We want to build a vertical gear hobbing machine for jobbing gear shops and repair works, the people who cut one big gear today and a different one tomorrow. They need spur gears, helical gears of either hand and worm wheels, from 450 to 1400 mm in diameter, up to 500 mm of face, module 4 to 12, helix angles to 40 degrees. Blanks weigh up to 6 tonnes and come in by overhead crane. Tall work has to be steadied at the top. The ratio between hob and blank must be exact and stay exact through a cut that lasts hours. These shops have good fitters but nobody for electronics, so a fitter must be able to set it up and repair it.

It has to take what they already own: hobs up to 250 mm across and 300 mm long on SK50 arbors, fixtures for 28 mm T-slots, and work arbors with an 80 mm top end. The space is 4.8 m long, 2.5 m wide and 3.5 m high with the covers shut, and the floor allows 21 tonnes without the work. Supply is 400 V three-phase, 20 kW at most. Cutting fluid must come back to the machine and not end up on the floor. The drive gears have to be covered, and opening a cover must stop the machine.

We expect to sell about 20 a year. It's a middle-priced machine: cost matters, but not ahead of accuracy. We're a machine-tool builder, so big machining is our trade. What we can't do is pay for permanent tooling at that volume, and we're short of people for hand fitting, so keep that to where it really counts.

---

**What the brief amounts to**

1. A 1400 mm gear and a 250 mm hob clear each other at 700 + 125 = 825 mm between axes. I give 250 to 925 mm, so the saddle travels 675 mm.
2. A 500 mm spur face at module 12 needs about 78 mm of approach with that hob (√(27 × 223)). The hob slide gets 660 mm, which leaves some for the longer approach of helical gears.
3. I take 12 kN of cutting force, a module 8 cut in steel with a 150 mm hob. On the largest gear that turns the table with 12 × 0.7 = 8.4 kN m. The same force on a 250 mm hob needs 12 × 0.125 = 1.5 kN m.

**Where six tonnes of blank should sit**

4. The blank lies on an upright-axis table. On a horizontal spindle, 59 kN with its centre 250 mm out would bend the bearings with 15 kN m before any cutting. Here a ring way between radii of 400 and 490 mm carries it: 59 kN on 0.25 m² is 0.24 MPa. A 300 mm taper bush on a shim centres the table, and a thicker shim takes up its wear.
5. The table moves on the bed and the column stands still. Moving the column would weigh less than moving table and work, but both the hob drive and the vertical feed climb the column and would need sliding joints at its foot. Moving the table needs one splined shaft.

**Keeping hob and blank in step**

6. Two servomotors would save most of the gearing, but nobody at the customer could repair them. One motor therefore drives both ends through change gears. As set, sixty hob turns give one table turn: 5 × 60 = 300 turns of the drive shaft, × 48/72 × 48/80 = 120 turns of the index worm, over 120 teeth.
7. The index wheel has a pitch diameter of 1200 mm. Its errors grow only 1400/1200 = 1.17 times at the largest gear's rim; a 600 mm wheel would more than double them. Wheel bronze is CuSn12. The worm is nitrided 31CrMoV9, because quenching would warp its thread by more than the 0.05 mm backlash. Its flanks differ in lead, so each millimetre of shift takes up 0.02 mm.
8. A bevel differential adds the helix. Its cage is driven from the feed shaft, so changing the feed doesn't alter the helix. An idler among the lead gears reverses it, so either hand can be cut.

**Driving a head that slides and swivels**

9. Power climbs a splined shaft in the column and enters the head along its swivel axis, so neither motion breaks the drive.
10. The last 5:1 step, 16/80 teeth, sits at the spindle. The 11 kW motor gives 108 × 2.5 × 74/46 × 5 × 0.9 = 1950 N m at 48 rpm there, while the shafts before it carry about a fifth or less. Two 660 mm flywheels steady the interrupted cut.
11. The head turns on a 72-tooth wheel whose worm has a lead angle of 3.6° and locks itself. With a 5:1 reducer, one crank turn is one degree. Eight T-bolts clamp it.
12. The spindle runs in a quill that shifts ±20 mm to spread hob wear.

**Feeding without breaking anything**

13. The feed is taken from the table drive, so it counts per table turn. Worms of 30:1 turn Tr70×10 screws for the slide and the saddle; feeding the saddle cuts worm wheels.
14. A 5.5 kW motor gives rapid travel of 960/30 × 10 = 320 mm/min. Its coupling slips at 14 N m, or 14 × 30 × 2π/0.01 × 0.15 = 40 kN at a screw.
15. The working feed goes through a soft pin with two 2 mm necks at 12.5 mm radius: 2 × 3.14 × 320 × 12.5 = 25 N m. It shears before a screw pushes with about 70 kN.
16. A counterweight of about 1030 kg inside the column carries roughly half of the slide and head.

**Steadying, coolant and covers**

17. A support bolted to the saddle carries an arm with an 80 mm bush. The arm swings 120° aside for the crane, and the support comes off for large gears.
18. Coolant runs from the table's trough through four cast ducts into its bore, then through the bed into the sump.
19. Cast doors cover the change gears. A lug on one door of each pair lies behind the other, so one switch guards both.

**Making twenty a year**

- Bed, column, saddle, table, slide and head: grey iron GJL-300, mostly cast round foam patterns, which need no permanent tooling, then relieved and machined on the portal mill or vertical lathe. Bed walls are 40 mm, column walls 30 mm. Screw heads get spot faces 1 mm deep instead of whole machined faces.
- Scraping is kept to the ways and gib faces. Ground shims set the index worm's mesh and bearings.
- Shafts: C45 or 42CrMo4, mostly turned and ground, with relief ahead of the bearing seats.
- Bevels, feed worms, clutches, pinion shaft and spindle: 16MnCr5, case-hardened. Bevel and worm-wheel teeth are cut on five axes, so no special cutters are needed.
- Sheet covers: laser-cut S235, bent where needed.
- Bought: motors with brakes, pumps, belt, slip coupling, swivel reducer, bearings, seals, ropes, switches and fasteners.

**Order of assembly**

1. Level the bed on its thirteen feet and anchor it.
2. Fit the lead shaft, gear case, differential and main shafts.
3. Fit the feed box, radial screw, oil pump and long bed cover.
4. Set the column, then the counterweight.
5. Build the head on its slide at the bench and lower both onto the ways.
6. Fit sheaves, vertical screw, column cap and upper flywheel.
7. Fit table, worm and sleeves to the saddle; lower it onto the bed; add the drive shaft.
8. Align the work support with the table's axis.
9. Fit hood, motors, belt, change gears, doors, controls and hoses. Run in and cut a test gear.

Dowelled pairs are aligned, screwed down and reamed together. That saves fitting time, but their halves aren't interchangeable.

**Check against the brief**

- Diameter 450 to 1400 mm: met. At 250 mm between axes a 150 mm hob reaches a 350 mm root.
- Face 500 mm: met for spur gears, with 660 mm of stroke. The hob's axis comes no lower than 380 mm above the table, so the teeth must start at least that high, on a fixture or on the gear's own shaft. Long helical approaches are to be tested, but the longest is missed: at module 12, 40° and 1400 mm it takes √(27 × (223 + 1400 × sin² 40°))/cos 40° = 192 mm, and 1.25 × 12 × sin 40°/tan 20° = 26 mm of overrun, so the slide needs at least 500 + 192 + 26 − 660 = 58 mm more travel, on a taller column.
- Module 12: to be tested. The drive offers 1950/0.125 = 15.6 kN on a 250 mm hob. The metal cut per hob turn grows with the square of the module, so full depth at the feed of my module 8 cut would take about 12 × (12/8)² × 150/250 = 16.2 kN there: just missed at that feed. A lower feed or a second pass must be worked out before the test.
- Worm wheels: met for small lead angles, by radial feed with 675 mm of travel for 27 mm of depth. Steep leads need a tangential head. The slide has a ring for one, but the head isn't in the model yet; the buyer must say whether it's wanted.
- Helix 40°: missed for large blanks with small hobs. The head swivels ±45°, but by estimate its gear drum stops a 150 mm hob at 38° on a 1200 mm blank; a 250 mm hob reaches 43° on 1400 mm. At close centres it is also missed for one hand over the full face: with the head's rear end swivelled down, the slide can't descend far before the flywheel there meets the table. Will the buyer take larger hobs for the first and less face for the second? If not, the head and its flywheel must be slimmer and the column taller, by no more than the 330 mm left under 3.5 m. A layout must show whether that frees the full face with the flywheel's cover on.
- Six tonnes: met, with a seventh allowed for fixtures. With an estimated 1.5 t of table, the ring way carries 8.5 t, or 83 kN on 0.25 m² = 0.33 MPa, where slow cast-iron ways take about 1 MPa, and the bed's ways under the saddle have more than twice that area.
- Steadying: missed above 1120 mm, because the support's dovetail stands 560 mm from the table's axis. A blank that reaches up beside the support's slide, as one with 500 mm of face does, is limited to about 920 mm. The support must stand 700 − 460 + 20 = 260 mm farther out, 20 mm of it to clear the blank, with a longer tray and a longer arm and saddle whose stiffness is to be worked out.
- Exact ratio: met by tooth counts for the 60-tooth setting. Most other tooth numbers need further change gears; so far only wheels of 48, 72 and 80 teeth are designed. The full set must be designed before the first sale. Pitch accuracy is to be tested on the first gear.
- Hobs, arbors and fixtures: met at the SK50 taper, the 80 mm bush and the T-slots. The outer end of a customer's hob arbor must also suit the 70 mm outboard bush, which is to be checked for each. Our own arbor has 335 mm for the hob and its spacers, and the trough is 270 mm across.
- Space: met as modelled, 4299 × 2269 × 3170 mm over the door knobs. With the longer tray and the screen it must be measured again.
- Mass: met as modelled, about 18.5 t without fluids. These, the screen, the longer saddle and tray and the taller column must share the 21 − 18.5 = 2.5 t left.
- Supply: met. The slip coupling holds the rapid motor to 14 × 2π × 960/60 = 1400 W, so the motors give at most 11 + 1.4 + 0.4 = 12.8 kW at their shafts. Even at 75% efficiency that takes only 17 kW of the 20.
- Coolant return: missed, and to be tested once there is a screen. The cutting zone is open, so splashes can escape. It needs a screen round hob and table, with a switched door that stays locked until the hob stands still, which also keeps hands off the hob; crane access is to be worked out.
- Covers: met for the gears; opening a door drops the motors and applies the brakes. By estimate the hob stops within a second from 48 rpm, but takes about 4 s from 125, the speed with the two speed gears swapped. The doors therefore need locks that hold until the gears stand still. Both flywheels are bare, turned smooth with closed webs; the upper one turns 3 m up, out of reach, but the head's needs a fixed cover. The upright feed shaft beside the column, its clutch and part of the table's drive shaft are bare too, and still need guards. None of the changes asked for in this list is in the model below yet, and they all hold up its release.
- Repair by fitters: met for the drive, which is all mechanical; switches and contactors remain.
- Tooling: met as to dies and metal moulds; the sand-cast parts need simple patterns.
- Hand fitting: to be tested. It is kept to ways, gibs, shims and deburring, but the hours aren't counted yet.
- Price: not costed. Castings with their patterns, machining hours and bought parts must be priced for 20 a year before release.

design.py (build123d, millimetres) builds the pieces and their assembly, and ends with product, the parts list, where each made piece names the folder of its shop programs. Its other words: bodies: what moves as one, the first standing still; joins: how the copies of a body hold; joints: a tree, each at 0 in the pose drawn; after: joints that move first; stops: copies that meet at the end of a range; couples: gears, screws, belts and cables; followers: pushed along until they touch; cables: drawn only; order: each copy with the way it comes from, and how far; show: about six seconds of the product at work; stands: false if it is held, hung or bolted down; mounted: what a wall, door or bench holds; yearly: how many are made in a year; spec: the ratings, loads, sizes and flows of such a product; drives: what moves each axis; tools: tool points with their payload; harnesses: wires and cables with their ends, holds and runs, cut to length; tolerances: datums, sizes and fits that matter, by piece. Part 1 of 10:

FILE: design.py
"""Vertical gear hobbing machine for gears to 1600 mm and module 16, set by change gears."""

from collections import defaultdict, namedtuple
from functools import partial
from math import acos, atan2, ceil, copysign, cos, degrees, dist, hypot, pi, radians, sin, sqrt, tan

from build123d import *

# Datum: x = 0 on the column's ways, y = 0 through the table's axis, z = 0 on the floor.

X, Y, Z = Vector(1, 0, 0), Vector(0, 1, 0), Vector(0, 0, 1)
HERE, CUT, SIDES = Location(), Mode.SUBTRACT, (-1, 1)


def both(half, middle=0):
    return middle - half, middle + half


def polar(radius, angle):
    return radius * cos(radians(angle)), radius * sin(radians(angle))


def circle_of(d, count, start=0):
    return [polar(d / 2, start + 360 * k / count) for k in range(count)]


def grid(us, vs):
    return [(u, v) for u in us for v in vs]


def facing(way, x=0, y=0, z=0):
    """A place whose z axis points along way; on a wall its y axis points up."""
    return Plane((x, y, z), x_dir=X if abs(way.Z) > 0.99 else Z.cross(way), z_dir=way).location


def along(z, way=1):
    """A station on a shaft's line; the keyway stays on +x either way round."""
    return Pos(0, 0, z) * Rot(0 if way > 0 else 180, 0, 0)


class Bolts:
    """Screws of one size at points of a joint face; their heads bear grip above it."""

    def __init__(self, d, length, grip, points, face=HERE, kind="Screw"):
        self.d, self.length, self.grip, self.name = d, length, grip, f"{kind} M{d}x{length}"
        self.seats = [face * Pos(u, v) for u, v in points]


Bevel = namedtuple("Bevel", "module face front back hub bore")
Housing = namedtuple("Housing", "bearing spigot flange seal bolts")
Hub = namedtuple("Hub", "span teeth key centre worm splined", defaults=(0, 0, 0, False, False))  # key: its length, 0 on a wheel without one
Shaft = namedtuple("Shaft", "line d ends walls hubs")  # walls: (face, outward), hubs: (piece, station, way), all along the line

# ---------------------------------------------------------------- standard sizes
CLEARANCE = {4: 4.5, 5: 5.5, 6: 6.6, 8: 9, 10: 11, 12: 13.5, 16: 17.5, 20: 22, 24: 26}
COUNTERBORE = {4: 8, 5: 10, 6: 11, 8: 15, 10: 18, 12: 20, 16: 26, 20: 33, 24: 40}
CAP_HEAD = {4: (7, 3), 5: (8.5, 4), 6: (10, 5), 8: (13, 6), 10: (16, 8), 12: (18, 10), 16: (24, 14), 20: (30, 17), 24: (36, 19)}  # ISO 4762
HEX_HEAD = {12: (18, 7.5), 16: (24, 10), 20: (30, 12.5), 24: (36, 15)}  # ISO 4017
HEX_NUT = {16: (24, 14.8), 20: (30, 18), 36: (55, 31)}  # ISO 4032
KEY = {35: (10, 8, 5, 3.3), 38: (10, 8, 5, 3.3), 40: (12, 8, 5, 3.3), 42: (12, 8, 5, 3.3), 50: (14, 9, 5.5, 3.8), 65: (18, 11, 7, 4.4), 80: (22, 14, 9, 5.4)}  # DIN 6885
CIRCLIP = {40: (37.5, 49, 1.75), 50: (47, 60, 2)}  # DIN 471: groove, outside, thickness
BEARING = {"6208": (40, 80, 18), "6308": (40, 90, 23), "6210": (50, 90, 20), "6016": (80, 125, 22), "32016": (80, 125, 29), "32018": (90, 140, 32)}
BUSH_D, BUSH_L = 44, 20  # ISO 3547, for a shaft of 40
SEAL = {40: (62, 8), 50: (72, 8), 70: (90, 10), 80: (110, 10), 105: (140, 12)}  # DIN 3760: outside, width
WIPER, WIPER_BOLTS = (180, 16), Bolts(5, 12, 5, grid(both(75), [10]))
OIL_GROOVE = (8, 2)
THRUST_D, THRUST_H = 68, 19  # 51208
CUP_D, CUP_FLANGE, CUP_FLOOR, CUP_L = 50, 80, 6, 46  # the flanged bush of a feed screw
CUP_RIM, CUP_GROOVE = 14, (4, 1.5)  # oil runs over its rim and down a groove to the screw and its nut
CUP_CLOSURE, OUTBOARD_CLOSURE = 0.04, 0.05  # what the bores of these bushes lose when they are pressed in
LOCKNUT = {40: (58, 11), 80: (105, 18)}  # KMK8, KMK16
SPLINE, HUB_SPLINE, SPLINE_RUN_OUT = (8, 52, 60, 10), (8, 46, 50, 9), 5  # ISO 14: where a wheel slides, and under the fixed wheels of the hob drive
SLOT_22, SLOT_28 = (22, 38, 16, 38), (28, 47, 20, 48)  # DIN 650 T-slots: throat, head room, its height, depth
G_HALF = 20.96
PLAY = 0.06  # of running fits
K5, M6, N7, P9 = 0.01, 0.024, -0.025, -0.03  # ISO 286: light and heavy journals, seats of outer rings, and keyseats, off their nominal size
F7, H7 = -0.03, 0.015  # shafts on which wheels slide by hand, and seats in which an outer ring floats
CORNER_R = 0.5  # in keyways, splines and dog gaps
SPOT_FACE = 1  # depth of the seats that are cut for screw heads on castings
EDGE_BREAK = 0.5  # chamfer on cut edges that hands meet
GIB_ROOM = 1  # behind a gib, so that its screws set the play of the ways
PRESSURE, BACKLASH = radians(20), 0.05  # each tooth is thinned by this share of a module, except in the index pair

# Flanged bearing housings, by shaft diameter
SEAT_DEPTH, SPIGOT_L, FLANGE_T, SHOULDER, SEAL_W = 45, 25, 14, 4, SEAL[40][1]
END_PLAY = 0.3  # behind each outer ring, so that a shaft can grow
HOUSING = {40: Housing("6208", 100, 140, SEAL[40][0], Bolts(8, 20, 6, circle_of(120, 4, 45))),
           50: Housing("6210", 110, 150, SEAL[50][0], Bolts(8, 20, 6, circle_of(130, 4, 45)))}

# Gearing
BEVEL_TEETH = 24
DRIVE_BEVEL, FEED_BEVEL = Bevel(6, 30, 54, 110, 84, 50), Bevel(5, 25, 45, 90, 70, 40)
GEAR_M, GEAR_W, GEAR_OFF = 4, 40, 40  # change gears: module, width, distance from their wall
WORM_M, WORM_D, WORM_L, WHEEL_TEETH, WHEEL_W, WHEEL_HUB = 5, 80, 70, 30, 32, 50
CUP_AT = Pos(0, 0, -WHEEL_HUB / 2 - THRUST_H)
WORM_CENTRES = (WORM_D + WORM_M * WHEEL_TEETH) / 2
INDEX_M, INDEX_D, INDEX_L, INDEX_TEETH, INDEX_W = 10, 140, 190, 120, 70
DUPLEX_M, INDEX_BACKLASH = (10.1, 9.9), 0.05  # the index worm's flanks differ in lead: each mm that it is shifted takes up 0.02
SCREW_D, SCREW_PITCH, SCREW_KEY = 70, 10, 45  # Tr70x10 feed screws
DOGS, DOG_D, DOG_BORE, DOG_H, DOG_GAP, DOG_THROW = 5, 70, 50, 10, 36.6, 12
SLEEVE_D, SLEEVE_L, SLEEVE_GROOVE = 84, 65, (32, 48)
SHIFTER_D, SHIFTER_SWING, SHIFTER_CRANK, SHIFTER_SEAT, SHIFTER_FLANGE, DETENT_R = 22, 60, (31, 44, 54), 44, 12, 28
SHIFTER_PIN_D, SHIFTER_BOLTS = 15.8, Bolts(6, 16, 5, circle_of(64, 2))
DETENTS = [Pos(*polar(DETENT_R, angle), SHIFTER_FLANGE) for angle in both(SHIFTER_SWING / 2, 270)]
LEVER_HUB, LEVER_DISC, LEVER_L = 34, 12, 70
LEVER_PIN_AT, LEVER_ROD_AT = facing(X, z=23), facing(Y, z=23)
TICK_D, TICK_DEPTH, TICK_L = 2, 0.2, 9
DIAL_W, DIAL_SCREW, SHIFT_DIAL, RADIAL_DIAL = 28, 18, (64, 30), (110, 33)  # diameter, divisions
CRANK_SQUARE, FEED_SQUARE, SHIFT_SQUARE, SWIVEL_SQUARE = (24, 35), (24, 28), (19, 30), (17, 25)  # DIN 79: across, length
LOCKNUT_THREAD = (40, 1.5, (40, 22))  # on the feed screws' ends
END_BOLT, LOCK_WASHER = Bolts(12, 30, 8, [(0, 0)], kind="Bolt"), (12.2, 21.1, 2.5)  # DIN 127
FLYWHEEL_D, FLYWHEEL_W = 660, 90
FLYWHEEL_EYES = [Pos(0, y, FLYWHEEL_W) for y in both(41)]  # M12 for eye bolts

LENGTH, WIDTH, HEIGHT = 4260, 2255, 3170

# ---------------------------------------------------------------- bed
BACK, COLUMN_FRONT, BED_END, BED_Y, BED_H, BED_WALL, BED_FLOOR = -1090, -65, 2340, 420, 750, 40, 30
BED_WAY, BED_WAY_T, BED_RECESS = (305, 485), 50, 15
CHANNEL_Y, CHANNEL_Z = 270, 520  # the trough between the ways
PLINTH_H, PLINTH_X, PLINTH_Y, PLINTH_STEP = 375, (-1510, 470), (-1130, 1125), (165, -920)
MOTOR_SHELF_END = -420
TRAY_END, TRAY_Y, TRAY_H, TRAY_FLOOR, TRAY_R, TRAY_RIM = 2750, (-800, 670), 215, 150, 300, 25
DRIVE_WALL, THRUST_WALL, WORM_RIB = -460, (344, 394), -80  # faces of inner walls
BED_RIBS = (860, 1340, 1820)
SUMP_HATCH, SUMP_HATCHES = (520, 150), (Pos(830, -620), Pos(1930, -620), Pos(2550, -70) * Rot(0, 0, 90))
FILLER_AT, FILLER_D = Pos(2470, 470, TRAY_FLOOR), 160
BED_COVER_L, BED_COVER_W, BED_COVER_T = (715, 700), 600, 4  # the long one lifts off when the saddle stands right back
BED_COVER_BOLTS = Bolts(8, 16, BED_COVER_T, grid((30, 200), both(287)))
COVER_GASKET_T, COVER_GASKET_GAP, COVER_NOTCH = 2, 1.6, (100, 200)  # the long one seals the gear oil, and lets the table's coolant by
BED_COVERS = [Pos(COLUMN_FRONT, 0, BED_H - BED_RECESS + COVER_GASKET_GAP), Pos(BED_END, 0, BED_H - BED_RECESS) * Rot(0, 0, 180)]
LONG_COVER_BOLTS = Bolts(6, 16, COVER_GASKET_GAP + BED_COVER_T, grid((15, 449), (-287, -145, 0, 145, 287)) + grid((160, 305, 690), both(287)),
                         Pos(0, 0, -COVER_GASKET_GAP))
TROUGH_COVER, TROUGH_COVER_BOLTS = (both(54), (COVER_NOTCH[1] / 2, BED_COVER_W / 2)), Bolts(6, 16, BED_COVER_T, grid(both(35), [287]))
TROUGH_COVERS = [Pos(COLUMN_FRONT + BED_COVER_L[0] + 56, 0, BED_H - BED_RECESS) * Rot(0, 0, turn) for turn in (0, 180)]  # they stay under the saddle
HATCH_AT, HATCH, HATCH_COVER = facing(Y, -270, BED_Y, 160), (230, 170), (286, 226, 8)  # to the gear pump's strainer
HATCH_BOLTS = Bolts(8, 25, COVER_GASKET_GAP + HATCH_COVER[2], grid((-129, 0, 129), both(99)) + grid(both(129), [0]), Pos(0, 0, -COVER_GASKET_GAP))
HATCH_COVER_AT = HATCH_AT * Pos(0, 0, COVER_GASKET_GAP)
SIDE_COVER_AT, SIDE_COVER, SIDE_VENT = facing(-Y, 1110, -BED_Y, 440), (420, 200, 12), (130, 50)
SIDE_COVER_BOLTS, SIDE_VENT_AT = Bolts(10, 30, SIDE_COVER[2], grid(both(185), [0])), Pos(0, 10)
HAND_HOLE_AT, HAND_HOLE_D = facing(Y, -380, BED_Y, 645), 120  # facing the gear pump's unions
SILL_AT, SILL, SILL_R = Pos(COLUMN_FRONT, 0, BED_H - 35), (60, 2 * BED_WAY[0], 35), 10  # bridges the oil room where column and cover meet
SILL_BOLTS = Bolts(8, 25, 12, grid([-15], both(287)))
ANCHORS = [Pos(x, side * y, z) for side, (x, y, z) in grid(SIDES, ((1180, 510, TRAY_FLOOR + 10), (-1400, 950, PLINTH_H)))]
JACKS = [*[at * Pos(75, 0) for at in ANCHORS], *[Pos(x, y, PLINTH_H) for x, y in ((-780, -1035), (20, -990), (-500, 500))],  # levelling feet
         *[Pos(x, side * y, TRAY_FLOOR + 10) for side, (x, y) in grid(SIDES, ((535, 490), (1750, 465), (2305, 490)))]]
FOOT_T, FOOT_CORE, JACK_H, JACK_PAD = 50, 44, 62, (80, 10)
TRAY_DRAINS, TRAY_DRAIN_D = [Pos(x, y, TRAY_FLOOR) for x, y in grid(range(1400, 1601, 40), both(530))], 14
GUTTER_AT, GUTTER = Pos(120, -860, 705) * Rot(0, 4, 0), (1400, 90, 55, 3)
GUTTER_STAYS = [GUTTER_AT * Pos(x, 0, 0) for x in (740, 1300)]
SPOUT_AT, SPOUT_D, SPOUT_WALL = Pos(GUTTER[0] - 25, -GUTTER[1] / 2), 25, 2  # leads from the gutter's low end into the tray
SPOUT = [Vector(0, 0, GUTTER[3]), Vector(0, 0, -100), Vector(0, 180, -160)]
STAY_REACH, STAY_W, STAY_T = 440, 60, 12
STAY_BOLTS = Bolts(10, 25, STAY_T, [(0, -45), (0, -90)], facing(-Y, y=STAY_REACH))
GUTTER_BOLTS = Bolts(6, 10, GUTTER[3], [(0, -GUTTER[1] / 2)])
PUMP_AT, PUMP_BOLTS = Pos(700, 540, TRAY_FLOOR), Bolts(8, 20, 10, circle_of(160, 4, 45))

# ---------------------------------------------------------------- column
COLUMN_TOP, COLUMN_Y, COLUMN_WALL, COLUMN_FOOT = 2800, (380, 345), 30, 70
WAY_Y, WAY_Z, WAY_GROOVE = (215, 413), (1075, 2785), 318
WAY_CORE = (-55, 235)  # floor and inner edge of the hollow behind each way
THROAT_Y, COVER_X = 185, -54  # the opening between the ways, and the ledge of its covers
COLUMN_BOLTS = Bolts(20, 110, COLUMN_FOOT - SPOT_FACE, grid((-1020, -820, -620, -450, -130), both(400)), Pos(0, 0, BED_H))
COLUMN_DOWELS = [Pos(x, y, BED_H) for x, y in ((-920, -400), (-220, 400))]
WAY_COVER = (426, 245, 4)
WAY_COVER_BOLTS = Bolts(6, 16, WAY_COVER[2], grid(both(200), (-20, 100)))
WAY_COVERS = [facing(X, COVER_X, 0, z) for z in (1198, 2430, 2677)]
THROAT_PLATE, THROAT_X = (452, 270, 2), (-41, -29)  # they slide in two grooves of each way
THROAT_LUG, THROAT_NOTCH = (10, 25), (186, 212)  # reach and height of the lugs by which they hang, and the notch from which each is bent
THROAT_GROOVES, THROAT_Z, UPPER_PLATE_Z = [(x - 0.5, x + THROAT_PLATE[2] + 0.5) for x in THROAT_X], (WAY_Z[0] + 10, WAY_Z[1]), 2095
THROAT_PLATES = {"rear plate": facing(X, THROAT_X[0], 0, THROAT_Z[0]), "front plate": facing(X, THROAT_X[1], 0, THROAT_Z[0]),
                 "upper plate": facing(X, THROAT_X[0], 0, UPPER_PLATE_Z)}
THROAT_PINS, THROAT_PIN_DEPTH = [facing(X, COVER_X, y, UPPER_PLATE_Z - 3) for y in both(200)], 17  # the upper plate rests on them
CAP_FRONT, CAP_TOP, CAP_WALL, CAP_LID_T, CAP_BULGE, CAP_REBATE = -30, 3005, 25, 25, 220, 18
CAP_BOLTS = Bolts(16, 50, CAP_WALL - SPOT_FACE, grid((-1000, -600, -400), both(295)), Pos(0, 0, COLUMN_TOP))
CAP_LID_BOLTS = Bolts(10, 30, 14, grid((-1000, -700, -400, -100), both(332)), Pos(0, 0, CAP_TOP))
CAP_DOWELS = [Pos(x, y, COLUMN_TOP) for x, y in ((-900, -295), (-330, 295))]
CAP_LID_DOWELS = [Pos(x, y, CAP_TOP) for x, y in ((-850, -331), (-330, 331))]
CAP_LID_EYES = [Pos((BACK + CAP_FRONT) / 2, y, CAP_TOP + CAP_LID_T) for y in both(150)]  # M12 for eye bolts, under the flywheel
SPLINE_X, OUTSIDE_X, OUTSIDE_Y, TOP_Z = -325, -220, -540, 2925  # the two upright shafts, and the worm shaft in the cap
SCREW_AT = (OUTSIDE_X + WORM_CENTRES, 100)
BEVEL_BOX_W, BEVEL_BOX_Z, BEVEL_BOX_FRONT, BEVEL_COVER_T, NECK_Z, NECK_L = 200, (2805, 3030), -634, 18, 2770, 112
BEVEL_FILLER_AT = Pos(OUTSIDE_X, OUTSIDE_Y, BEVEL_BOX_Z[1])
BEVEL_BOX_BOLTS = Bolts(10, 35, 18, grid(both(116), (-50, 55)), facing(-Y, OUTSIDE_X, -COLUMN_Y[1], TOP_Z))
BEVEL_BOX_SEAT = [(r, -COLUMN_Y[1] - BEVEL_BOX_BOLTS.grip - y) for r, y in ((114, 0), (165, 0), (165, 10), (114, 10))]  # the flange is back-faced for the heads
BEVEL_COVER_AT, BEVEL_COVER_BOLTS = facing(-Y, OUTSIDE_X, BEVEL_BOX_FRONT, TOP_Z), Bolts(6, 20, 10, [(-82, 87), (82, 87), (0, -108)])
SHEAVE_X, SHEAVE_Z, SHEAVE_D, SHEAVE_W, ROPE_Y, ROPE_D, ROPE_END_H = (-705, -230), 2630, 200, 40, 195, 10, 90
ROPE_X, WELL_WALL = SHEAVE_X[1] + SHEAVE_D / 2, (-515, -490)
AXLE_D, AXLE_Y, SHEAVE_BUSH_D = 50, 362, 55
CORE_HOLES = ((-570, 2335), (-695, 1630))
WEIGHT, WEIGHT_X, WEIGHT_Z, GUIDE_Y, GUIDE_D = (380, 426, 900), SHEAVE_X[0] - SHEAVE_D / 2, 1230, 100, 30
STATION_AT, STATION = facing(-Y, -442, -COLUMN_Y[0], 1668), (185, 525, 58)
STATION_BOLTS = Bolts(8, 20, 6 - SPOT_FACE, grid([0], both(200)))
PANEL_AT, PANEL_T = STATION_AT * Pos(0, 0, STATION[2]), 3
PANEL_BOLTS = Bolts(5, 12, PANEL_T, grid(both(83), both(253)))
METER_AT, LAMP_AT, BUTTON_PLATE_AT, BUTTON_PLATE = Pos(-8, 97), Pos(-36, -12), Pos(-4, -140), (144, 190, 2)
BUTTONS, STOP_BUTTON = grid(both(50), (-62, 0, 62)), (0, -62)
BUTTON_COLOURS = ("Black", "White", "White", "Black", "Red", "Blue")
DEVICE_D, DEVICE_HOLE, METER_W = 22, 22.4, 68.5
DUCT_AT, DUCT = STATION_AT * Pos(10, -STATION[1] / 2, 0), (100, 335, 40)
DUCT_T, DUCT_BOLTS = 3, Bolts(6, 50, DUCT[2], [(0, -35), (0, -300)])
TRIP_X, TRIP_Y, TRIP_ROD_D, TRIP_DOG_D = -300, -440, 16, 40
SWITCH_AT, SWITCH_BOLTS = facing(-Y, TRIP_X, -COLUMN_Y[0], 1760), Bolts(5, 35, 26, grid(both(15), [-30]))
SWITCH, SWITCH_PAD, SWITCH_STROKE, PLUNGERS = (40, 90), (50, 100), 3, (0, -24)  # a plunger for each end of the travel; it opens at 2
STATION_ENTRY, STATION_GLAND_AT = facing(-Y, -25, -STATION[1] / 2, 15), facing(X, STATION[0] / 2, -45, 20)
COLUMN_PLUG_AT = facing(-Y, -430, -COLUMN_Y[0], 2095)
COLUMN_PAD_AT, COLUMN_PAD = facing(-Y, -915, -COLUMN_Y[0], 1125), (100, 90)
Label = namedtuple("Label", "at size bolts")
LABEL_T = 2
LABELS = {"Setting plate": Label(facing(-Y, -845, -373, 1395), (170, 115), Bolts(4, 12, LABEL_T, grid(both(77), both(49)))),
          "Oil tag": Label(facing(-Y, -440, -362, 2005), (90, 22), Bolts(4, 12, LABEL_T, grid(both(36), [0])))}
HOSE_D, HOSE_CLIP, HOSE_CLIP_BOLTS = 28, (66, 30, 44), Bolts(6, 55, 44, grid(both(23), [0]))
COLUMN_CLIPS = [*[facing(Y, -300, BED_Y, z) for z in (1000, 1500)], facing(Y, -300, 490, 2280) * Rot(0, 0, 90)]
TERMINAL_BOX_AT, TERMINAL_BOX, BOX_WALL = facing(Y, -580, COLUMN_Y[0], 1300), (400, 300, 100), 8
TERMINAL_FLOOR, TERMINAL_RIM = 10, (18, 16)  # the rim's width and depth
TERMINAL_BOX_BOLTS = Bolts(8, 25, TERMINAL_FLOOR - SPOT_FACE, grid(both(172), both(75)))
TERMINAL_LID_T, LID_GASKET_T, LID_GASKET_GAP = 3, 3, 2
TERMINAL_LID_AT = Pos(0, 0, TERMINAL_BOX[2] + LID_GASKET_GAP)
TERMINAL_LID_BOLTS = Bolts(5, 16, LID_GASKET_GAP + TERMINAL_LID_T, grid((-191, 0, 191), both(141)) + grid(both(191), [0]), Pos(0, 0, -LID_GASKET_GAP))
RAIL_AT, RAIL_BOLTS, TERMINALS = Pos(0, 0, TERMINAL_FLOOR), Bolts(5, 12, 5, grid(both(160), [0])), (304, 45, 48)
TERMINAL_H, SENSOR_CABLE_D, SWITCH_CABLE_D, CONTROL_CABLE_D = 35, 4.7, 5.7, 11.5
GLAND_BORE, GLAND_H = {12: 5.9, 16: 9.7, 20: 11.2, 25: 15.7}, 28
CIRCUITS = {"doors": (127, 5, 20), "main motor": (70, 8, 25), "rapid motor": (20, 6, 20), "pump": (-15, 6, 16),  # place on the rail, pitch, gland
            "earth": (-34, 8, 0), "saddle": (-58, 5, 12), "station": (-108, 5, 0)}
GLANDS = {name: (size, facing(-Y, x, -TERMINAL_BOX[1] / 2, 55)) for name, (x, _, size) in CIRCUITS.items() if size}
SOCKETS, SOCKET = {name: facing(Y, x, TERMINAL_BOX[1] / 2, 55) for name, x in (("safety", 115), ("power", 35), ("control", -100))}, (35, 52, 20)
SOCKET_BOLTS = Bolts(4, 12, 5, grid(both(16), both(35)))
CODING_PINS = {"safety": [(-13, -21), (13, -21)], "power": [(-13, -21), (13, 21)], "control": [(-13, -21), (-13, 21)]}  # each takes only its own plug
EARTH_AT, EARTH_H = Pos(-45, -100, TERMINAL_FLOOR), 18
CONDUIT_AT, CONDUIT = Pos(-125, -100), (36, 40, 2 * COLUMN_Y[0] - 8)  # through the column to the cable duct: bore, outside, length
GROMMET_AT, GROMMET = CONDUIT_AT * Pos(0, 0, TERMINAL_FLOOR), (20, 28, 2)  # it shuts the conduit: hole, lip and its thickness
FOOT_TIES = {name: facing(Y, (TERMINAL_BOX_AT * at).position.X, BED_Y, BED_H + COLUMN_FOOT / 2) for name, (_, at) in GLANDS.items()}
DUCT_TIE, TIE_H, TIE_STUD = DUCT_AT * Pos(-33, -80), 7, Bolts(6, 8, 0, [(0, 0)])
DOOR_CABLE_X, DOOR_CABLE_Y = -1290, (-985, 455)
DOOR_TIES = [*[Pos(x, DOOR_CABLE_Y[0], PLINTH_H) * Rot(0, 0, 90) for x in (-680, -1020)], *[Pos(DOOR_CABLE_X, y, PLINTH_H) for y in (-850, -520, -190, 140, 360)],
             *[Pos(x, DOOR_CABLE_Y[1], PLINTH_H) * Rot(0, 0, -90) for x in (-1180, -1000)], facing(Y, -870, BED_Y, 540)]  # y along the cable
PUMP_TIES = [*[facing(Y, x, BED_Y, z) * Rot(0, 0, 90) for x, z in ((-470, 716), (-150, 716), (200, 650))], facing(Y, 400, BED_Y, 480)]
SADDLE_TIES = [facing(Y, x, BED_Y, z) * Rot(0, 0, 90) for x, z in (*grid((-440, -150), [736]), (200, 683), *grid((500, 850, 1200), [620]), (1500, 495))]

# ---------------------------------------------------------------- gear case, feed box, hood and doors
CASE_X, CASE_Y, CASE_TOP, CASE_WALL, CASE_LID_T = (BACK, -60), (-860, -440), 1030, 25, 25
CASE_SHELVES = (600, 985)
CASE_BOLTS = Bolts(16, 50, CASE_WALL - SPOT_FACE, grid((-1000, -560), (-790, -520)), Pos(0, 0, PLINTH_H))
CASE_LID_BOLTS = Bolts(10, 30, 14, grid((-1000, -720, -440, -160), (-847, -453)), Pos(0, 0, CASE_TOP))
CASE_DOWELS = [Pos(x, -650, PLINTH_H) for x in (-1000, -420)]
LID_TOP = CASE_TOP + CASE_LID_T
LID_EYES = [Pos(sum(CASE_X) / 2, y, LID_TOP) for y in both(90, sum(CASE_Y) / 2)]  # M12 for eye bolts, under the tool tray
TOOL_TRAY_AT, TOOL_TRAY = Pos(-790, -605, LID_TOP), (590, 440, 16)
TOOL_TRAY_BOLTS = Bolts(6, 16, 6, grid(both(260), (-180, 110)))
LEVER_BOX_AT, LEVER_BOX = Pos(OUTSIDE_X, -665, LID_TOP), ((-45, 100), both(60), (0, 100))
LEVER_BOX_BOLTS = Bolts(10, 100, 85, grid([72], both(35)))
DOOR_Y, DOOR_Z, DOOR_SEAM, DOOR_END, DOOR_R, SKIN, GAP = (-1090, -965), (PLINTH_H + 5, 1025), -530, 110, 70, 10, 2
DOOR_BEAD = (395, 420)
CHAMBER_BOLTS = Bolts(10, 30, 12, [(x, 985) for x in (-1000, -700, -400, -120)], facing(-Y, y=CASE_Y[0]))
HOOD_X, HOOD_TOP, HOOD_R, HOOD_DOOR_END, HOOD_DOOR_R = -1300, 1180, 170, -1495, 60
HOOD_BOLTS = Bolts(10, 30, SKIN, [(-280, 1100), (280, 1100), (845, 480), (845, 940)], facing(-X, BACK))
HINGE, HINGE_PIN = (26, 60, 4), 8  # a leaf, and the pin's height over the wall
HINGE_BOLTS = [Bolts(5, 12, HINGE[2], grid([s * 18], both(18))) for s in SIDES]
HINGES = {"left door": [facing(-Y, BACK + 1, DOOR_Y[0], z) for z in (475, 815)],
          "right door": [facing(X, DOOR_END, DOOR_Y[1], z) * Rot(0, 0, 180) for z in (495, 830)],
          "front hood door": [facing(-Y, HOOD_X - 1, DOOR_Y[0], z) * Rot(0, 0, 180) for z in (475, 930)],
          "rear hood door": [facing(Y, HOOD_X - 1, -DOOR_Y[0], z) for z in (475, 930)]}
KNOB_Z = 755
KNOBS = {"left door": facing(-Y, DOOR_SEAM - 45, DOOR_Y[0], KNOB_Z), "right door": facing(-Y, DOOR_SEAM + 45, DOOR_Y[0], KNOB_Z),
         "front hood door": facing(-X, HOOD_DOOR_END, -45, KNOB_Z), "rear hood door": facing(-X, HOOD_DOOR_END, 45, KNOB_Z)}
LATCH_D, LATCH_PITCH, LATCH_TURN = 22, 1.5, 90
POST, POST_GAP, POST_FOOT = (54, 420, 10), 0.2, 90  # the doors of a pair shut on a post behind their seam
DOOR_LUG, DOOR_LUG_Z = 30, (850, 910)  # a lug of the second door lies behind the first, so that one switch guards both
TONGUE_Z, TONGUE_T = -SKIN - POST[2] - 2 * POST_GAP, 4
TONGUE_BOLT = Bolts(6, 12, 0.5, [(0, 0)], along(TONGUE_Z - TONGUE_T + 0.5, -1))
POSTS = [facing(-Y, DOOR_SEAM, DOOR_Y[0] + SKIN + POST_GAP, PLINTH_H), facing(-X, HOOD_DOOR_END + SKIN + POST_GAP, 0, PLINTH_H)]
POST_BOLTS = Bolts(8, 25, POST[2], grid(both(13), [POST_FOOT - 18]), Rot(-90, 0, 0))
DOOR_SWITCH_AT, SENSOR_D, SENSOR_L = Pos(13, 120, -1), 12, 50  # behind the door that opens first
BOX_X, BOX_Y, BOX_TOP, BOX_LID_T, BOX_RIB = (CASE_X[1], 440), (-850, -BED_Y), 610, 20, 180
BOX_BOLTS = Bolts(16, 50, CASE_WALL - SPOT_FACE, grid((40, 380), [-520]), Pos(0, 0, PLINTH_H))
BOX_DOWELS = [Pos(x, -600, PLINTH_H) for x in (40, 215)]
OIL_ROOMS = {  # filler, sight glass and drain; their lids, bearing housings and floor screws are set in liquid sealant
    "Bed": (facing(Y, 120, BED_Y, 300), facing(Y, 40, BED_Y, 170), facing(Y, 40, BED_Y, BED_FLOOR + 12)),
    "Gear case": (Pos(-400, -520, LID_TOP), facing(X, CASE_X[1], -560, 680), facing(-Y, -950, CASE_Y[0], PLINTH_H + CASE_WALL + 12)),
    "Feed box": (Pos(220, -635, BOX_TOP + BOX_LID_T), facing(-Y, 110, BOX_Y[0], 455), facing(X, BOX_X[1], -740, PLINTH_H + CASE_WALL + 12))}
BOX_LID_BOLTS = Bolts(8, 25, 11, grid((-47, 167, 427), (-800, -520)), Pos(0, 0, BOX_TOP))

# ---------------------------------------------------------------- saddle and table, about the table's axis on the bed's ways
TABLE_X, RADIAL_RANGE = 815, (-165, 510)
SADDLE_AT = Pos(TABLE_X, 0, BED_H)
SADDLE_X, SADDLE_Y, SADDLE_D, SADDLE_PLATE, RING_WAY, RING_WAY_Z, JOURNAL_D = (-600, 1275), 545, 1310, 45, (400, 490), 190, 300
TABLE_BUSH_D, WHEEL_BATH = JOURNAL_D + 30, (RING_WAY[1], SADDLE_D / 2 - 30)
JOURNAL_SLOPE, JOURNAL_PLAY = 1 / 20, 0.03  # the table centres in a taper bush, which a thicker shim lifts to take up wear
TABLE_BUSH_Z, TABLE_BUSH_FLANGE, TABLE_SHIM_Z, TABLE_SHIM_T = (42, 180), 390, 162, 2.5
TABLE_BUSH_BOLTS = Bolts(8, 25, 9, circle_of(360, 6), Pos(0, 0, TABLE_SHIM_Z))
LIP, LIP_TOP, LIP_GAP = (630, 645), 200, 4  # a labyrinth keeps coolant out of the wheel's bath
TAIL_X, TAIL_Y, TAIL_H = 690, (470, 385), 225
TABLE_D, TABLE_BORE, TABLE_FACE_D, TABLE_TOP, TABLE_RIM, TABLE_SLOTS, SLOT_START = 1350, 180, 1200, 285, 300, 8, 30
INDEX_Y, INDEX_Z = -(INDEX_D + INDEX_M * INDEX_TEETH) / 2, 75
INDEX_BORE = 1040
INDEX_BOLTS = Bolts(16, 80, 52, circle_of(1110, 12), facing(-Z, z=INDEX_W / 2))
HOLD_RING_Z, HOLD_RING_T, HOLD_RING_BOLTS = 36, 28, Bolts(12, 35, 14, circle_of(240, 6))
HOLD_RING_PLAY = 0.15  # the table's weight keeps it on its ring way
TOOLING_D, HOLD_RING_TOOLING = 7, [Pos(at) for at in circle_of(240, 3, 90)]  # holes that hold it on the mill
WORM_AXIS = facing(X, 0, INDEX_Y, INDEX_Z)
WORM_BOX_X, WORM_BOX_FRONT, WORM_BOX_Z, WORM_SHOULDER, WORM_END, WORM_SEAT = 345, -820, (-70, 185), 200, 245, 180
WORM_SLEEVE, WORM_SLEEVE_BORE, WORM_CAP = (215, 130), 104, (150, 95)
WORM_SLEEVE_BOLTS = Bolts(8, 100, 85, circle_of(197, 6, 30))
END_SLEEVE, END_SLEEVE_SEAT, END_SLEEVE_BOLTS = (185, 22), 145, Bolts(8, 35, 13, circle_of(165, 4, 45))
END_SLEEVE_AT, SLEEVE_LOCK_AT = facing(-X, -WORM_BOX_X, INDEX_Y, INDEX_Z), Pos(260, INDEX_Y, WORM_BOX_Z[1])  # a set screw takes the play out of the worm's sleeve
MESH_SHIM_T, BEARING_SHIM_T = 7.5, 3.5  # split, and ground to fit: the first sets the worm's backlash, the second its taper bearings
WORM_CAP_BOLTS = Bolts(8, 100, 85, circle_of(126, 4, 45))
WINDOW_AT, WINDOW, WINDOW_RIM = facing(-Y, 5, WORM_BOX_FRONT, 55), (300, 145), 25
WINDOW_PAD, PANE_T, GASKET_T, GASKET_GAP = 6, 4, 3, 2.4
PANE = [size - 2 * WINDOW_RIM + 12 for size in WINDOW]
WINDOW_BOLTS = Bolts(6, 20, 8, grid((-137, 0, 137), both(60)), Pos(0, 0, WINDOW_PAD))
GUARD, GUARD_BOLTS = (116, 200, 3), Bolts(6, 16, 3, grid(both(22), [43]))
GUARDS = [facing(s * X, x, INDEX_Y, INDEX_Z) for s, x in ((-1, -WORM_BOX_X - END_SLEEVE[1]), (1, WORM_BOX_X + WORM_SLEEVE[1] + WORM_CAP[1]))]
KEEPER, KEEPER_BOLTS = (360, 110, 28), Bolts(16, 40, 12, grid((-130, 0, 130), [-27]))
KEEPERS = [facing(-Z, x, s * (SADDLE_Y - KEEPER[1] / 2), -BED_WAY_T - PLAY) * Rot(0, 0, 90 - 90 * s)
           for x, s in ((-200, -1), (-200, 1), (300, -1), (800, 1))]
SADDLE_CLAMPS = [(x, -505, turn) for x, turn in ((-560, 205), (560, 10), (800, 10), (1120, -30))]
DRAIN_AT, WORM_SUMP = facing(-Y, 295, WORM_BOX_FRONT, -5), ((150, 305), both(16, INDEX_Y), (-25, 0))
TAIL_PLUGS = [facing(X, SADDLE_X[1], y, 90) for y in (*both(110), *both(330))]
WAY_OILERS = [Pos(-540, y, SADDLE_PLATE) for y in both(410)]
WAY_OIL_HOLES = [*WAY_OILERS, *[Pos(x, at.position.Y, at.position.Z) for x, at in grid((700, 1200), TAIL_PLUGS[2:])]]
SADDLE_WIPERS = [facing(s * X, x, y, 0) for (s, x), y in grid(zip(SIDES, SADDLE_X), both(sum(BED_WAY) / 2))]
SADDLE_GIB_T, SADDLE_GIB_SCREWS = 15, [facing(Y, x, SADDLE_Y, -BED_WAY_T / 2) for x in range(-520, SADDLE_X[1], 425)]
SADDLE_GROOVES = 160, [facing(-Z, at.position.X, copysign(sum(BED_WAY) / 2, at.position.Y)) * Rot(0, 0, 90) for at in WAY_OIL_HOLES]
RING_GROOVES = 110, [Rot(0, 0, angle) * Pos(sum(RING_WAY) / 2, 0, RING_WAY_Z) for angle in range(0, 360, 45)]
BATH_FLOOR, WICK_D, WICKS = 30, 16, [at * Pos(0, 0, -RING_WAY_Z) for at in RING_GROOVES[1][1::2]]  # felt lifts oil to the ring way
# A drip oiler behind the table feeds a groove in its bush, through the saddle's floor and up its hub
JOURNAL_OILER_AT, JOURNAL_GALLERY_AT, JOURNAL_RISER_AT = Pos(0, 715, 170), facing(Y, 0, 745, 15), Pos(0, 222, RING_WAY_Z - 3)
JOURNAL_INLET_AT, JOURNAL_GROOVE_D = facing(-Y, 0, TABLE_BUSH_D / 2, 150), 301
BATH_FILLER_AT = Pos(-150, INDEX_Y - 45, WORM_BOX_Z[1])
TABLE_TROUGH, TABLE_SLOT_R = TABLE_TOP - SLOT_28[3] - 2, (170, TABLE_FACE_D / 2 + 5)
TABLE_DUCTS = [Rot(0, 0, SLOT_START - 180 / TABLE_SLOTS + 90 * k) for k in range(4)]  # cast in: the trough drains to the bore and into the bed
TABLE_DUCT, TABLE_DUCT_W = [(80, 205), (645, 218), (645, 250), (80, 237)], 70
INDEX_DOWELS = [facing(-Z, *at, INDEX_W / 2) for at in circle_of(1110, 2, 15)]
CLAMP_SEAT, CLAMP_THREAD = 110, (-82, -40)
CLAMP_PLATE, CLAMP_RELIEF, CLAMP_PIN_AT = (both(30), (-40, 70), (-28, 0)), (-30, 22), Pos(19, -14)
CLAMP_PLATES = [Pos(x, y, -BED_WAY_T - PLAY) for x, y, _ in SADDLE_CLAMPS]
CLAMP_HANDLE_AT = Pos(0, 0, CLAMP_SEAT + 30) * Rot(0, 72, 0)
RADIAL_Y, NUT_LUG, NUT_D = -185, (200, 290), 100
NUT_SPAN, NUT_BOLTS = (-87, 20), Bolts(10, 25, 9, circle_of(120, 6))  # it seats on its flange alone
FORK_BOLTS = Bolts(10, 25, 9, circle_of(120, 6)[:4])
NUT_OILER_AT, NUT_OIL_AT = facing(Y, sum(NUT_LUG) / 2, 625, 15), facing(Y, z=(NUT_LUG[0] - NUT_LUG[1]) / 2)  # a cup behind the saddle oils the nut
PLATE_D, PLATE_T, RISER_H, RISER_R = 1040, 30, 35, 400
PLATE_BOLTS = Bolts(16, 90, 13, circle_of(2 * RISER_R, 4, SLOT_START))

# ---------------------------------------------------------------- work support, in the saddle's coordinates
SUPPORT_FRONT, SUPPORT_BACK, SUPPORT_Y, SUPPORT_Z, SUPPORT_R, SUPPORT_WALL = 600, (1270, 935), (270, 222), (310, 1625), 60, 22
SUPPORT_BOLTS = Bolts(24, 90, 55, grid((770, 910, 1050, 1190), both(312)), Pos(0, 0, TAIL_H))
SUPPORT_DOWELS = [Pos(x, y, TAIL_H) for x, y in ((840, -312), (1120, 312))]
DOVETAIL_X, DOVETAIL_Y, DOVETAIL_FOOT = 560, (185, 162), 740
LIFT_X, CRANK_Z, CRANK_FACE, LIFT_D, LIFT_PITCH, LIFT_TRAVEL = 670, 880, -262, 50, 8, 400  # Tr50x8
LIFT_STEP, THRUST_WASHER = (CRANK_Z + 98, CRANK_Z + 135), (40.2, 62, 2)  # the lift screw's foot bearing
CRANK_BUSH_D, CRANK_BUSH_L = 52, 170
CARRIER_X, CARRIER_Y, CARRIER_Z, CARRIER_FACE = (445, 592), 215, (1155, 1675), 525
DOVETAIL_ANGLE = degrees(atan2(DOVETAIL_Y[0] - DOVETAIL_Y[1], SUPPORT_FRONT - DOVETAIL_X))
SUPPORT_GIB_AT = Pos(DOVETAIL_X, DOVETAIL_Y[0] + PLAY, sum(CARRIER_Z) / 2) * Rot(0, 0, -DOVETAIL_ANGLE)
SUPPORT_GIB_SCREWS = [facing(Y, 577, CARRIER_Y - 8, sum(CARRIER_Z) / 2 + z) for z in (-200, 0, 200)]
LIFT_NUT_Z, LIFT_NUT = 1520, (70, 80)
LIFT_NUT_BOLTS = Bolts(12, 45, 22, grid([0], both(22)), facing(-X, DOVETAIL_X, 0, LIFT_NUT_Z))
KNUCKLE_X, KNUCKLE_Y, KNUCKLE_D, ARM_PIN_D, LOCK_PIN_L, ARM_SWING = 483, 170, 80, 36, 200, 120
ARM_ROOT, ARM_TIP, ARM_BOSS, ARM_BUSH, WORK_ARBOR = (1285, 1570), (1390, 1515), 190, 120, 80

# ---------------------------------------------------------------- hob slide and head, about the swivel axis on the column's ways
HOB_Z, VERTICAL_RANGE, HEAD_TILT, SWIVEL, SHIFT = 1675, (-260, 400), -3.5, 45, 20
SLIDE_AT = Pos(0, 0, HOB_Z)
HEAD_AT = SLIDE_AT * Rot(HEAD_TILT, 0, 0)
SLIDE_Y, SLIDE_Z, SLIDE_T, SLIDE_NOTCH, DISC_D, DISC_FACE = 468, (-360, 680), 55, 145, 1156, 95
OUTER_SLOT_R, INNER_SLOT_R, SWIVEL_STOP_R, GIB_T = 548, 305, 245, 12
SWIVEL_STOP_AT = facing(X, DISC_FACE, 0, -SWIVEL_STOP_R)
T_BOLT_L, T_BOLT_ANGLES = 85, (45, 75, 105, 135, 225, 255, 285, 315)
STRIP, STRIP_BOLTS = (83, SLIDE_Z[1] - SLIDE_Z[0], 45), Bolts(16, 55, 28, grid([20], range(-450, 451, 180)))
STRIPS = [facing(-X, COLUMN_FRONT - PLAY, s * (SLIDE_Y - STRIP[0] / 2), sum(SLIDE_Z) / 2) * Rot(0, 0, 90 + 90 * s) for s in SIDES]
GIB_BOLTS = Bolts(16, 70, 20, grid([-35], (-325, 205, 555)), facing(-Y, y=-SLIDE_Y), "Bolt")  # they set the gib, and nuts lock them
GIB_TAKE_UP = 2
GIB_HEAD_BOLT = Bolts(16, 70, 40, [(-35, -447)], Pos(0, 0, SLIDE_Z[1]), "Bolt")
SLIDE_COVER_AT, OIL_CUP_AT = facing(-X, z=575) * Rot(0, 0, 180), Pos(30, 90, 590)
TRIP_ARM_AT, TRIP_ARM_BOLTS = facing(-Y, 0, -SLIDE_Y, 370), Bolts(10, 35, 20, grid((-48, -18), [6]))
TRIP_DOGS = [SWITCH_AT.position.Z + at - HOB_Z - end + 5 * side for at, end, side in zip(PLUNGERS, VERTICAL_RANGE, SIDES)]  # each holds its plunger in as far as the stop
TRIP_ROD_L, TRIP_ROD_TAIL, TRIP_SCREW_AT = 630, 92, facing(-X, TRIP_X - TRIP_ROD_D / 2 - 12, 0, -SLIDE_Y - TRIP_Y)
TRIP_ARMS = [TRIP_ARM_AT, TRIP_ARM_AT * Pos(0, -TRIP_ROD_L)]
SLIDE_WIPERS = [facing(s * Z, 0, y, z) * Rot(0, 0, -90) for (s, z), y in grid(zip(SIDES, SLIDE_Z), both(sum(WAY_Y) / 2))]
SLIDE_GROOVES = 180, [facing(-X, 0, y, SLIDE_Z[1] - 50) for y in both(sum(WAY_Y) / 2)]
LIFTER_AT, LIFTER, PLATE_PUSHER = facing(-Z, 8, 0, SLIDE_Z[0]), (64, 426, 4), 225  # a scraper and the bracket lift the throat plates
LIFTER_BOLTS = Bolts(6, 16, LIFTER[2], grid([14], both(170)))
PLATE_LIFTS = [HOB_Z + VERTICAL_RANGE[1] + top - at.position.Z for at, top in zip(THROAT_PLATES.values(), (
    SLIDE_Z[0] + 3 * THROAT_LUG[1] - 2 * THROAT_PLATE[1], SLIDE_Z[0] + THROAT_LUG[1] - THROAT_PLATE[1], PLATE_PUSHER))]
SADDLE_TRIP_X, SADDLE_DOGS = (375, 1140), (416, 1105)  # a like rod hangs behind the saddle
SADDLE_TRIP_ARMS = [facing(Y, x, SADDLE_Y, SADDLE_PLATE) * Rot(0, 0, 90) for x in SADDLE_TRIP_X]
SADDLE_TRIP_AXIS = facing(X, 0, SADDLE_Y - SLIDE_Y - TRIP_Y, SADDLE_PLATE + TRIP_X)
SADDLE_SWITCH_AT = facing(Y, 1760, SADDLE_Y - SLIDE_Y + COLUMN_Y[0], BED_H + SADDLE_TRIP_AXIS.position.Z) * Rot(0, 0, 90)
OILER_AT, OILER_BOLTS = facing(-Y, -55, -SLIDE_Y, -142), Bolts(6, 20, 8, grid([20], both(68)))
BRACKET_PLATE, BRACKET_SPIGOT_L = (both(202), (-230, 295)), 8  # the spigot centres it on the swivel axis, and a dowel sets it upright
BRACKET_BOLTS = Bolts(16, 35, 8, grid(both(155), (-180, 255)) + grid(both(95), [255]), facing(-X))
BRACKET_DOWELS = [facing(-X, 0, -95, -205)]
BRACKET_WALLS, BRACKET_DECK, SLIDING_END = (-195, 30), (112, 200), 218
BEVEL_CARRIER_D, CARRIER_FLANGE, CARRIER_BOLTS = 158, 20, Bolts(10, 25, 9, circle_of(180, 4, 45), Pos(0, 0, BRACKET_DECK[1]))
# The head's 3.6 kN m hang on a bronze wheel whose worm locks itself; through the reducer a turn is a degree, and takes 38 N m at most
SWIVEL_X, SWIVEL_TEETH, SWIVEL_W, SWIVEL_SHAFT_D, SWIVEL_POCKET, SPIGOT_D, SWIVEL_RECESS = 31, 72, 40, 25, 55, 240, 386
SWIVEL_WASHER, SWIVEL_GREASE_AT = (26, 44, 1.5), Pos(30, 0, 590)

SWIVEL_WASHER_Y, SWIVEL_END_PLAY = SWIVEL_POCKET + PLAY - SWIVEL_WASHER[2], 0.5
SWIVEL_WORM_END = round(SWIVEL_WASHER_Y - SWIVEL_END_PLAY / 2, 1)
SWIVEL_WORM_Z = (WORM_D + WORM_M * SWIVEL_TEETH) / 2
REDUCER_AT, REDUCER_FLANGE, REDUCER, REDUCER_RATIO = facing(Y, SWIVEL_X, 560, SWIVEL_WORM_Z), (52, 114), (76, 65), 5
REDUCER_BOLTS, REDUCER_SOCKET = Bolts(8, 25, 10, grid(both(15), both(47))), (40, 35)
SWIVEL_ROOM, SWIVEL_BORE = ((0, SWIVEL_X + 47), both(SWIVEL_POCKET + PLAY), both(48, SWIVEL_WORM_Z)), (-95, REDUCER_AT.position.Y)
SWIVEL_NICHE = ((SWIVEL_X - 48, BRACKET_SPIGOT_L), *SWIVEL_ROOM[1:])  # the worm's room goes on in the bracket
SWIVEL_ROOM_R, SWIVEL_PIN_D, SWIVEL_PINS = 9, 8, [Rot(0, 0, 120) * facing(X, z=z) for z in both(45)]
SWIVEL_BOLTS = Bolts(12, 40, 21, circle_of(205, 6), facing(-Z, z=SWIVEL_W / 2))
SWIVEL_DOWELS = [facing(-Z, *at, SWIVEL_W / 2) for at in circle_of(205, 2, 30)]
HOB_X, PINION_X, HEAD_M, HEAD_TEETH, HEAD_SHIFT = 400, 160, 5, (16, 80), 0.3
SPINDLE_AXIS, PINION_AXIS = facing(Y, HOB_X), facing(Y, PINION_X)
HEAD_FLANGE_D, HEAD_FLANGE_FACE, HEAD_FRONT, HEAD_Z, TROUGH_D = 720, 130, 380, 170, 270
HEAD_SCALE, HEAD_TICK_L = (HEAD_FLANGE_D, 18, 2 * SWIVEL, 90 - SWIVEL), 15
HEAD_Y, BLOCK_Z = (-340, 300, 560, 690, 790), 205  # near end, bearing block, cone, drum, cover joint
DRUM_D, DRUM_FLOOR, DRUM_COVER_T, DRUM_NECK = 480, 590, 25, 930
PINION_LOBE, PINION_SEATS = 176, (-DRIVE_BEVEL.back - BEARING["6308"][2], DRUM_FLOOR - 28)  # a 6308 behind the bevel, and a 6210 beside the pinion
ANVIL_Y = PINION_SEATS[0] - 33  # mouth of the capped bore through which the 6308 is backed for pressing, or driven out
QUILL_D, QUILL_Y, YOKE_T, NOSE_Y, NOSE_D, SPINDLE_END, GEAR_Y = 170, (300, 610), 20, 260, 128.57, 850, (680, 740)
SPINDLE_BEARINGS, REAR_SEAL_Y = (QUILL_Y[0] + 16, QUILL_Y[1] - BEARING["32018"][2]), HEAD_Y[4] + 29
TAPER_D, TAPER_L, TAPER_SEAT, TAPER_SLOPE, DRIVE_SLOT = 69.85, 101.75, 105, 7 / 48, ((35.5, 37.7), 25.7)  # SK50, 7:24
ARBOR_FLANGE = (NOSE_Y - 19.1, NOSE_Y - 3.2)
SPINDLE_KEY, ARBOR_KEY = (QUILL_Y[1] + 63, 110), (0, 125)  # middle, length
CLAMP_GAP = 0.5  # under the spindle cap's upper screws, which draw it onto the quill
CAP_NOSE = ((96, HEAD_Y[1]), (130, HEAD_Y[1] + 170))  # radius, place: it tapers toward the hob, to clear a large blank when the head is swivelled
SPINDLE_CAP_BOLTS = Bolts(16, 55, 28, grid((345, 430, 515), both(112)) + grid((345, 480), both(172)), facing(X, HOB_X))
DRUM_BOLTS = Bolts(10, 30, 14, [polar(226, a) for a in (75, 125, 180, 235, 285)] + [(200, -112)], SPINDLE_AXIS * Pos(0, 0, HEAD_Y[4]))
DRUM_DOWELS = [SPINDLE_AXIS * Pos(*polar(226, a), HEAD_Y[4]) for a in (100, 305)]
DRUM_DRAIN_AT = facing(-Z, HOB_X, 725, -DRUM_D / 2)  # the spindle gear dips in the oil that stands up to the glass
DRUM_GLASS_AT = facing(Y, HOB_X + 85, HEAD_Y[4] + DRUM_COVER_T, -170)
YOKE_BOLTS = Bolts(6, 25, 13, circle_of(155, 6), Pos(0, 0, QUILL_Y[1]))
TENON, TENON_R, TENON_BOLT = (26, 25.4, 25), 51, Bolts(8, 25, 14, [(0, 0)])
TENON_SLOT = TENON[1] + PLAY  # the tenons keep the width of SK50
TENONS = [Pos(x, 0) * along(NOSE_Y + TENON[2] / 2, -1) for x in both(TENON_R)]
DRAWBAR_L = 525
SHIFT_AT, SHIFT_D, SHIFT_PITCH = (200, 110), 30, 6
SHIFT_AXIS = facing(Y, SHIFT_AT[0], 0, SHIFT_AT[1])
SHIFT_END = QUILL_Y[1] + YOKE_T + SHIFT
YOKE_REACH, YOKE_TURN = dist((HOB_X, 0), SHIFT_AT), Rot(0, 0, degrees(atan2(SHIFT_AT[1], HOB_X - SHIFT_AT[0])))
SHIFT_CAP_BOLTS = Bolts(6, 30, 18, circle_of(82, 3))
ARBOR_D, ARBOR_Y, SPACER_L, JOURNAL_L, OUTBOARD_D, OUTBOARD_Y = 40, (-345, -290, 200), 65, 165, 70, (-290, -150)
OUTBOARD_NOSE, OUTBOARD_SEAT = 55, 80  # the support stays behind the roots of the hob's teeth
HOB_M, HOB_D, HOB_L, HOB_GASHES, HOB_RELIEF = 8, 150, 140, 10, 5
HOB_DEPTH, HOB_LAND = 2.5 * HOB_M, 22  # of a tooth; its land in degrees
HOB_KEY = (10, 8, 5, 3.5)  # DIN 138, bore 40
BAR, BAR_BOLTS, BAR_SCREW_AT = (215, 58, 25), Bolts(12, 35, 12, grid(both(65), [11])), Pos(0, -16, 25)
BARS = [facing(X, HEAD_FRONT, HEAD_Y[0] + BAR[0] / 2, s * (HEAD_Z - BAR[1] / 2)) * Rot(0, 0, 90 - 90 * s) for s in SIDES]
COCK_AT, COCK_H, PIPE_D, PIPE_TOP, NOZZLE_Z = Pos(255, 40, BLOCK_Z), 100, 22, 350, 210
COCK_PLUG_AT, COCK_PLUG_D, COOLANT_WALL = facing(-Y, z=60), 22, 2.5
COOLANT_PIPE = [Vector(x, 0, z) for x, z in ((0, COCK_H - 20), (0, PIPE_TOP - BLOCK_Z), (HOB_X - COCK_AT.position.X, PIPE_TOP - BLOCK_Z),
                                             (HOB_X - COCK_AT.position.X, NOZZLE_Z - BLOCK_Z - 15))]
NIPPLE_AT, NIPPLE_H, GALLERY_AT = COCK_AT * Pos(0, 475), 45, facing(-Y, COCK_AT.position.X, HEAD_Y[0], 145)
NOZZLE = [(-18, 0), (20, 0), (38, -30), (38, -78), (12, -78), (-18, -45)]  # it stays behind the roots of the hob's teeth, clear of the blank
NOZZLE_W, NOZZLE_JET_D, NOZZLE_JETS = 210, 8.5, [facing(Vector(1, 0, -3), 8, y, -28) for y in range(-80, 81, 40)]
NOZZLE_AT, NOZZLE_PLUG_AT = Pos(HOB_X, COCK_AT.position.Y, NOZZLE_Z), facing(Y, 8, NOZZLE_W / 2, -28)
DIVIDER_AT, DIVIDER, DIVIDER_BOLTS, DIVIDER_PORTS = Pos(300, 238, HEAD_Z), (30, 100, 30), Bolts(6, 40, 30, grid([0], both(43))), (-24, 0, 14, 28)
HEAD_TIES = [facing(-Y, 142, HEAD_Y[0], 10) * Rot(0, 0, 8), Pos(240, -255, HEAD_Z) * Rot(0, 0, -50), Pos(335, -110, HEAD_Z)]
WAY_DIVIDER_AT, WAY_OIL_POINTS = facing(-Y, -10, -SLIDE_Y, 415) * Rot(0, 0, -90), [Pos(28, y, SLIDE_Z[1]) for y in both(265)]
SLIDE_OIL_WAYS = (*grid(WAY_OIL_POINTS, [50]), (OIL_CUP_AT, 160))  # port, depth of the cross hole
QUILL_OIL = ((375, 356), (520, 539))  # the middle of each oil slot, and its hole beside the bearing
QUILL_SLOT, QUILL_OIL_AT = (2 * SHIFT + 14, 14, 3), (SPINDLE_AXIS * YOKE_TURN * Pos(QUILL_D / 2, 0)).position  # in the head's half of the bore, far from the cap's slit
OIL_POINTS, UNION_H = [*[Pos(round(QUILL_OIL_AT.X), y, BLOCK_Z) for y, _ in QUILL_OIL], Pos(HOB_X, 760, DRUM_D / 2)], 20
HEAD_FILLER_AT = facing(X, HOB_X - TROUGH_D / 2)  # grease for the bevels in the head
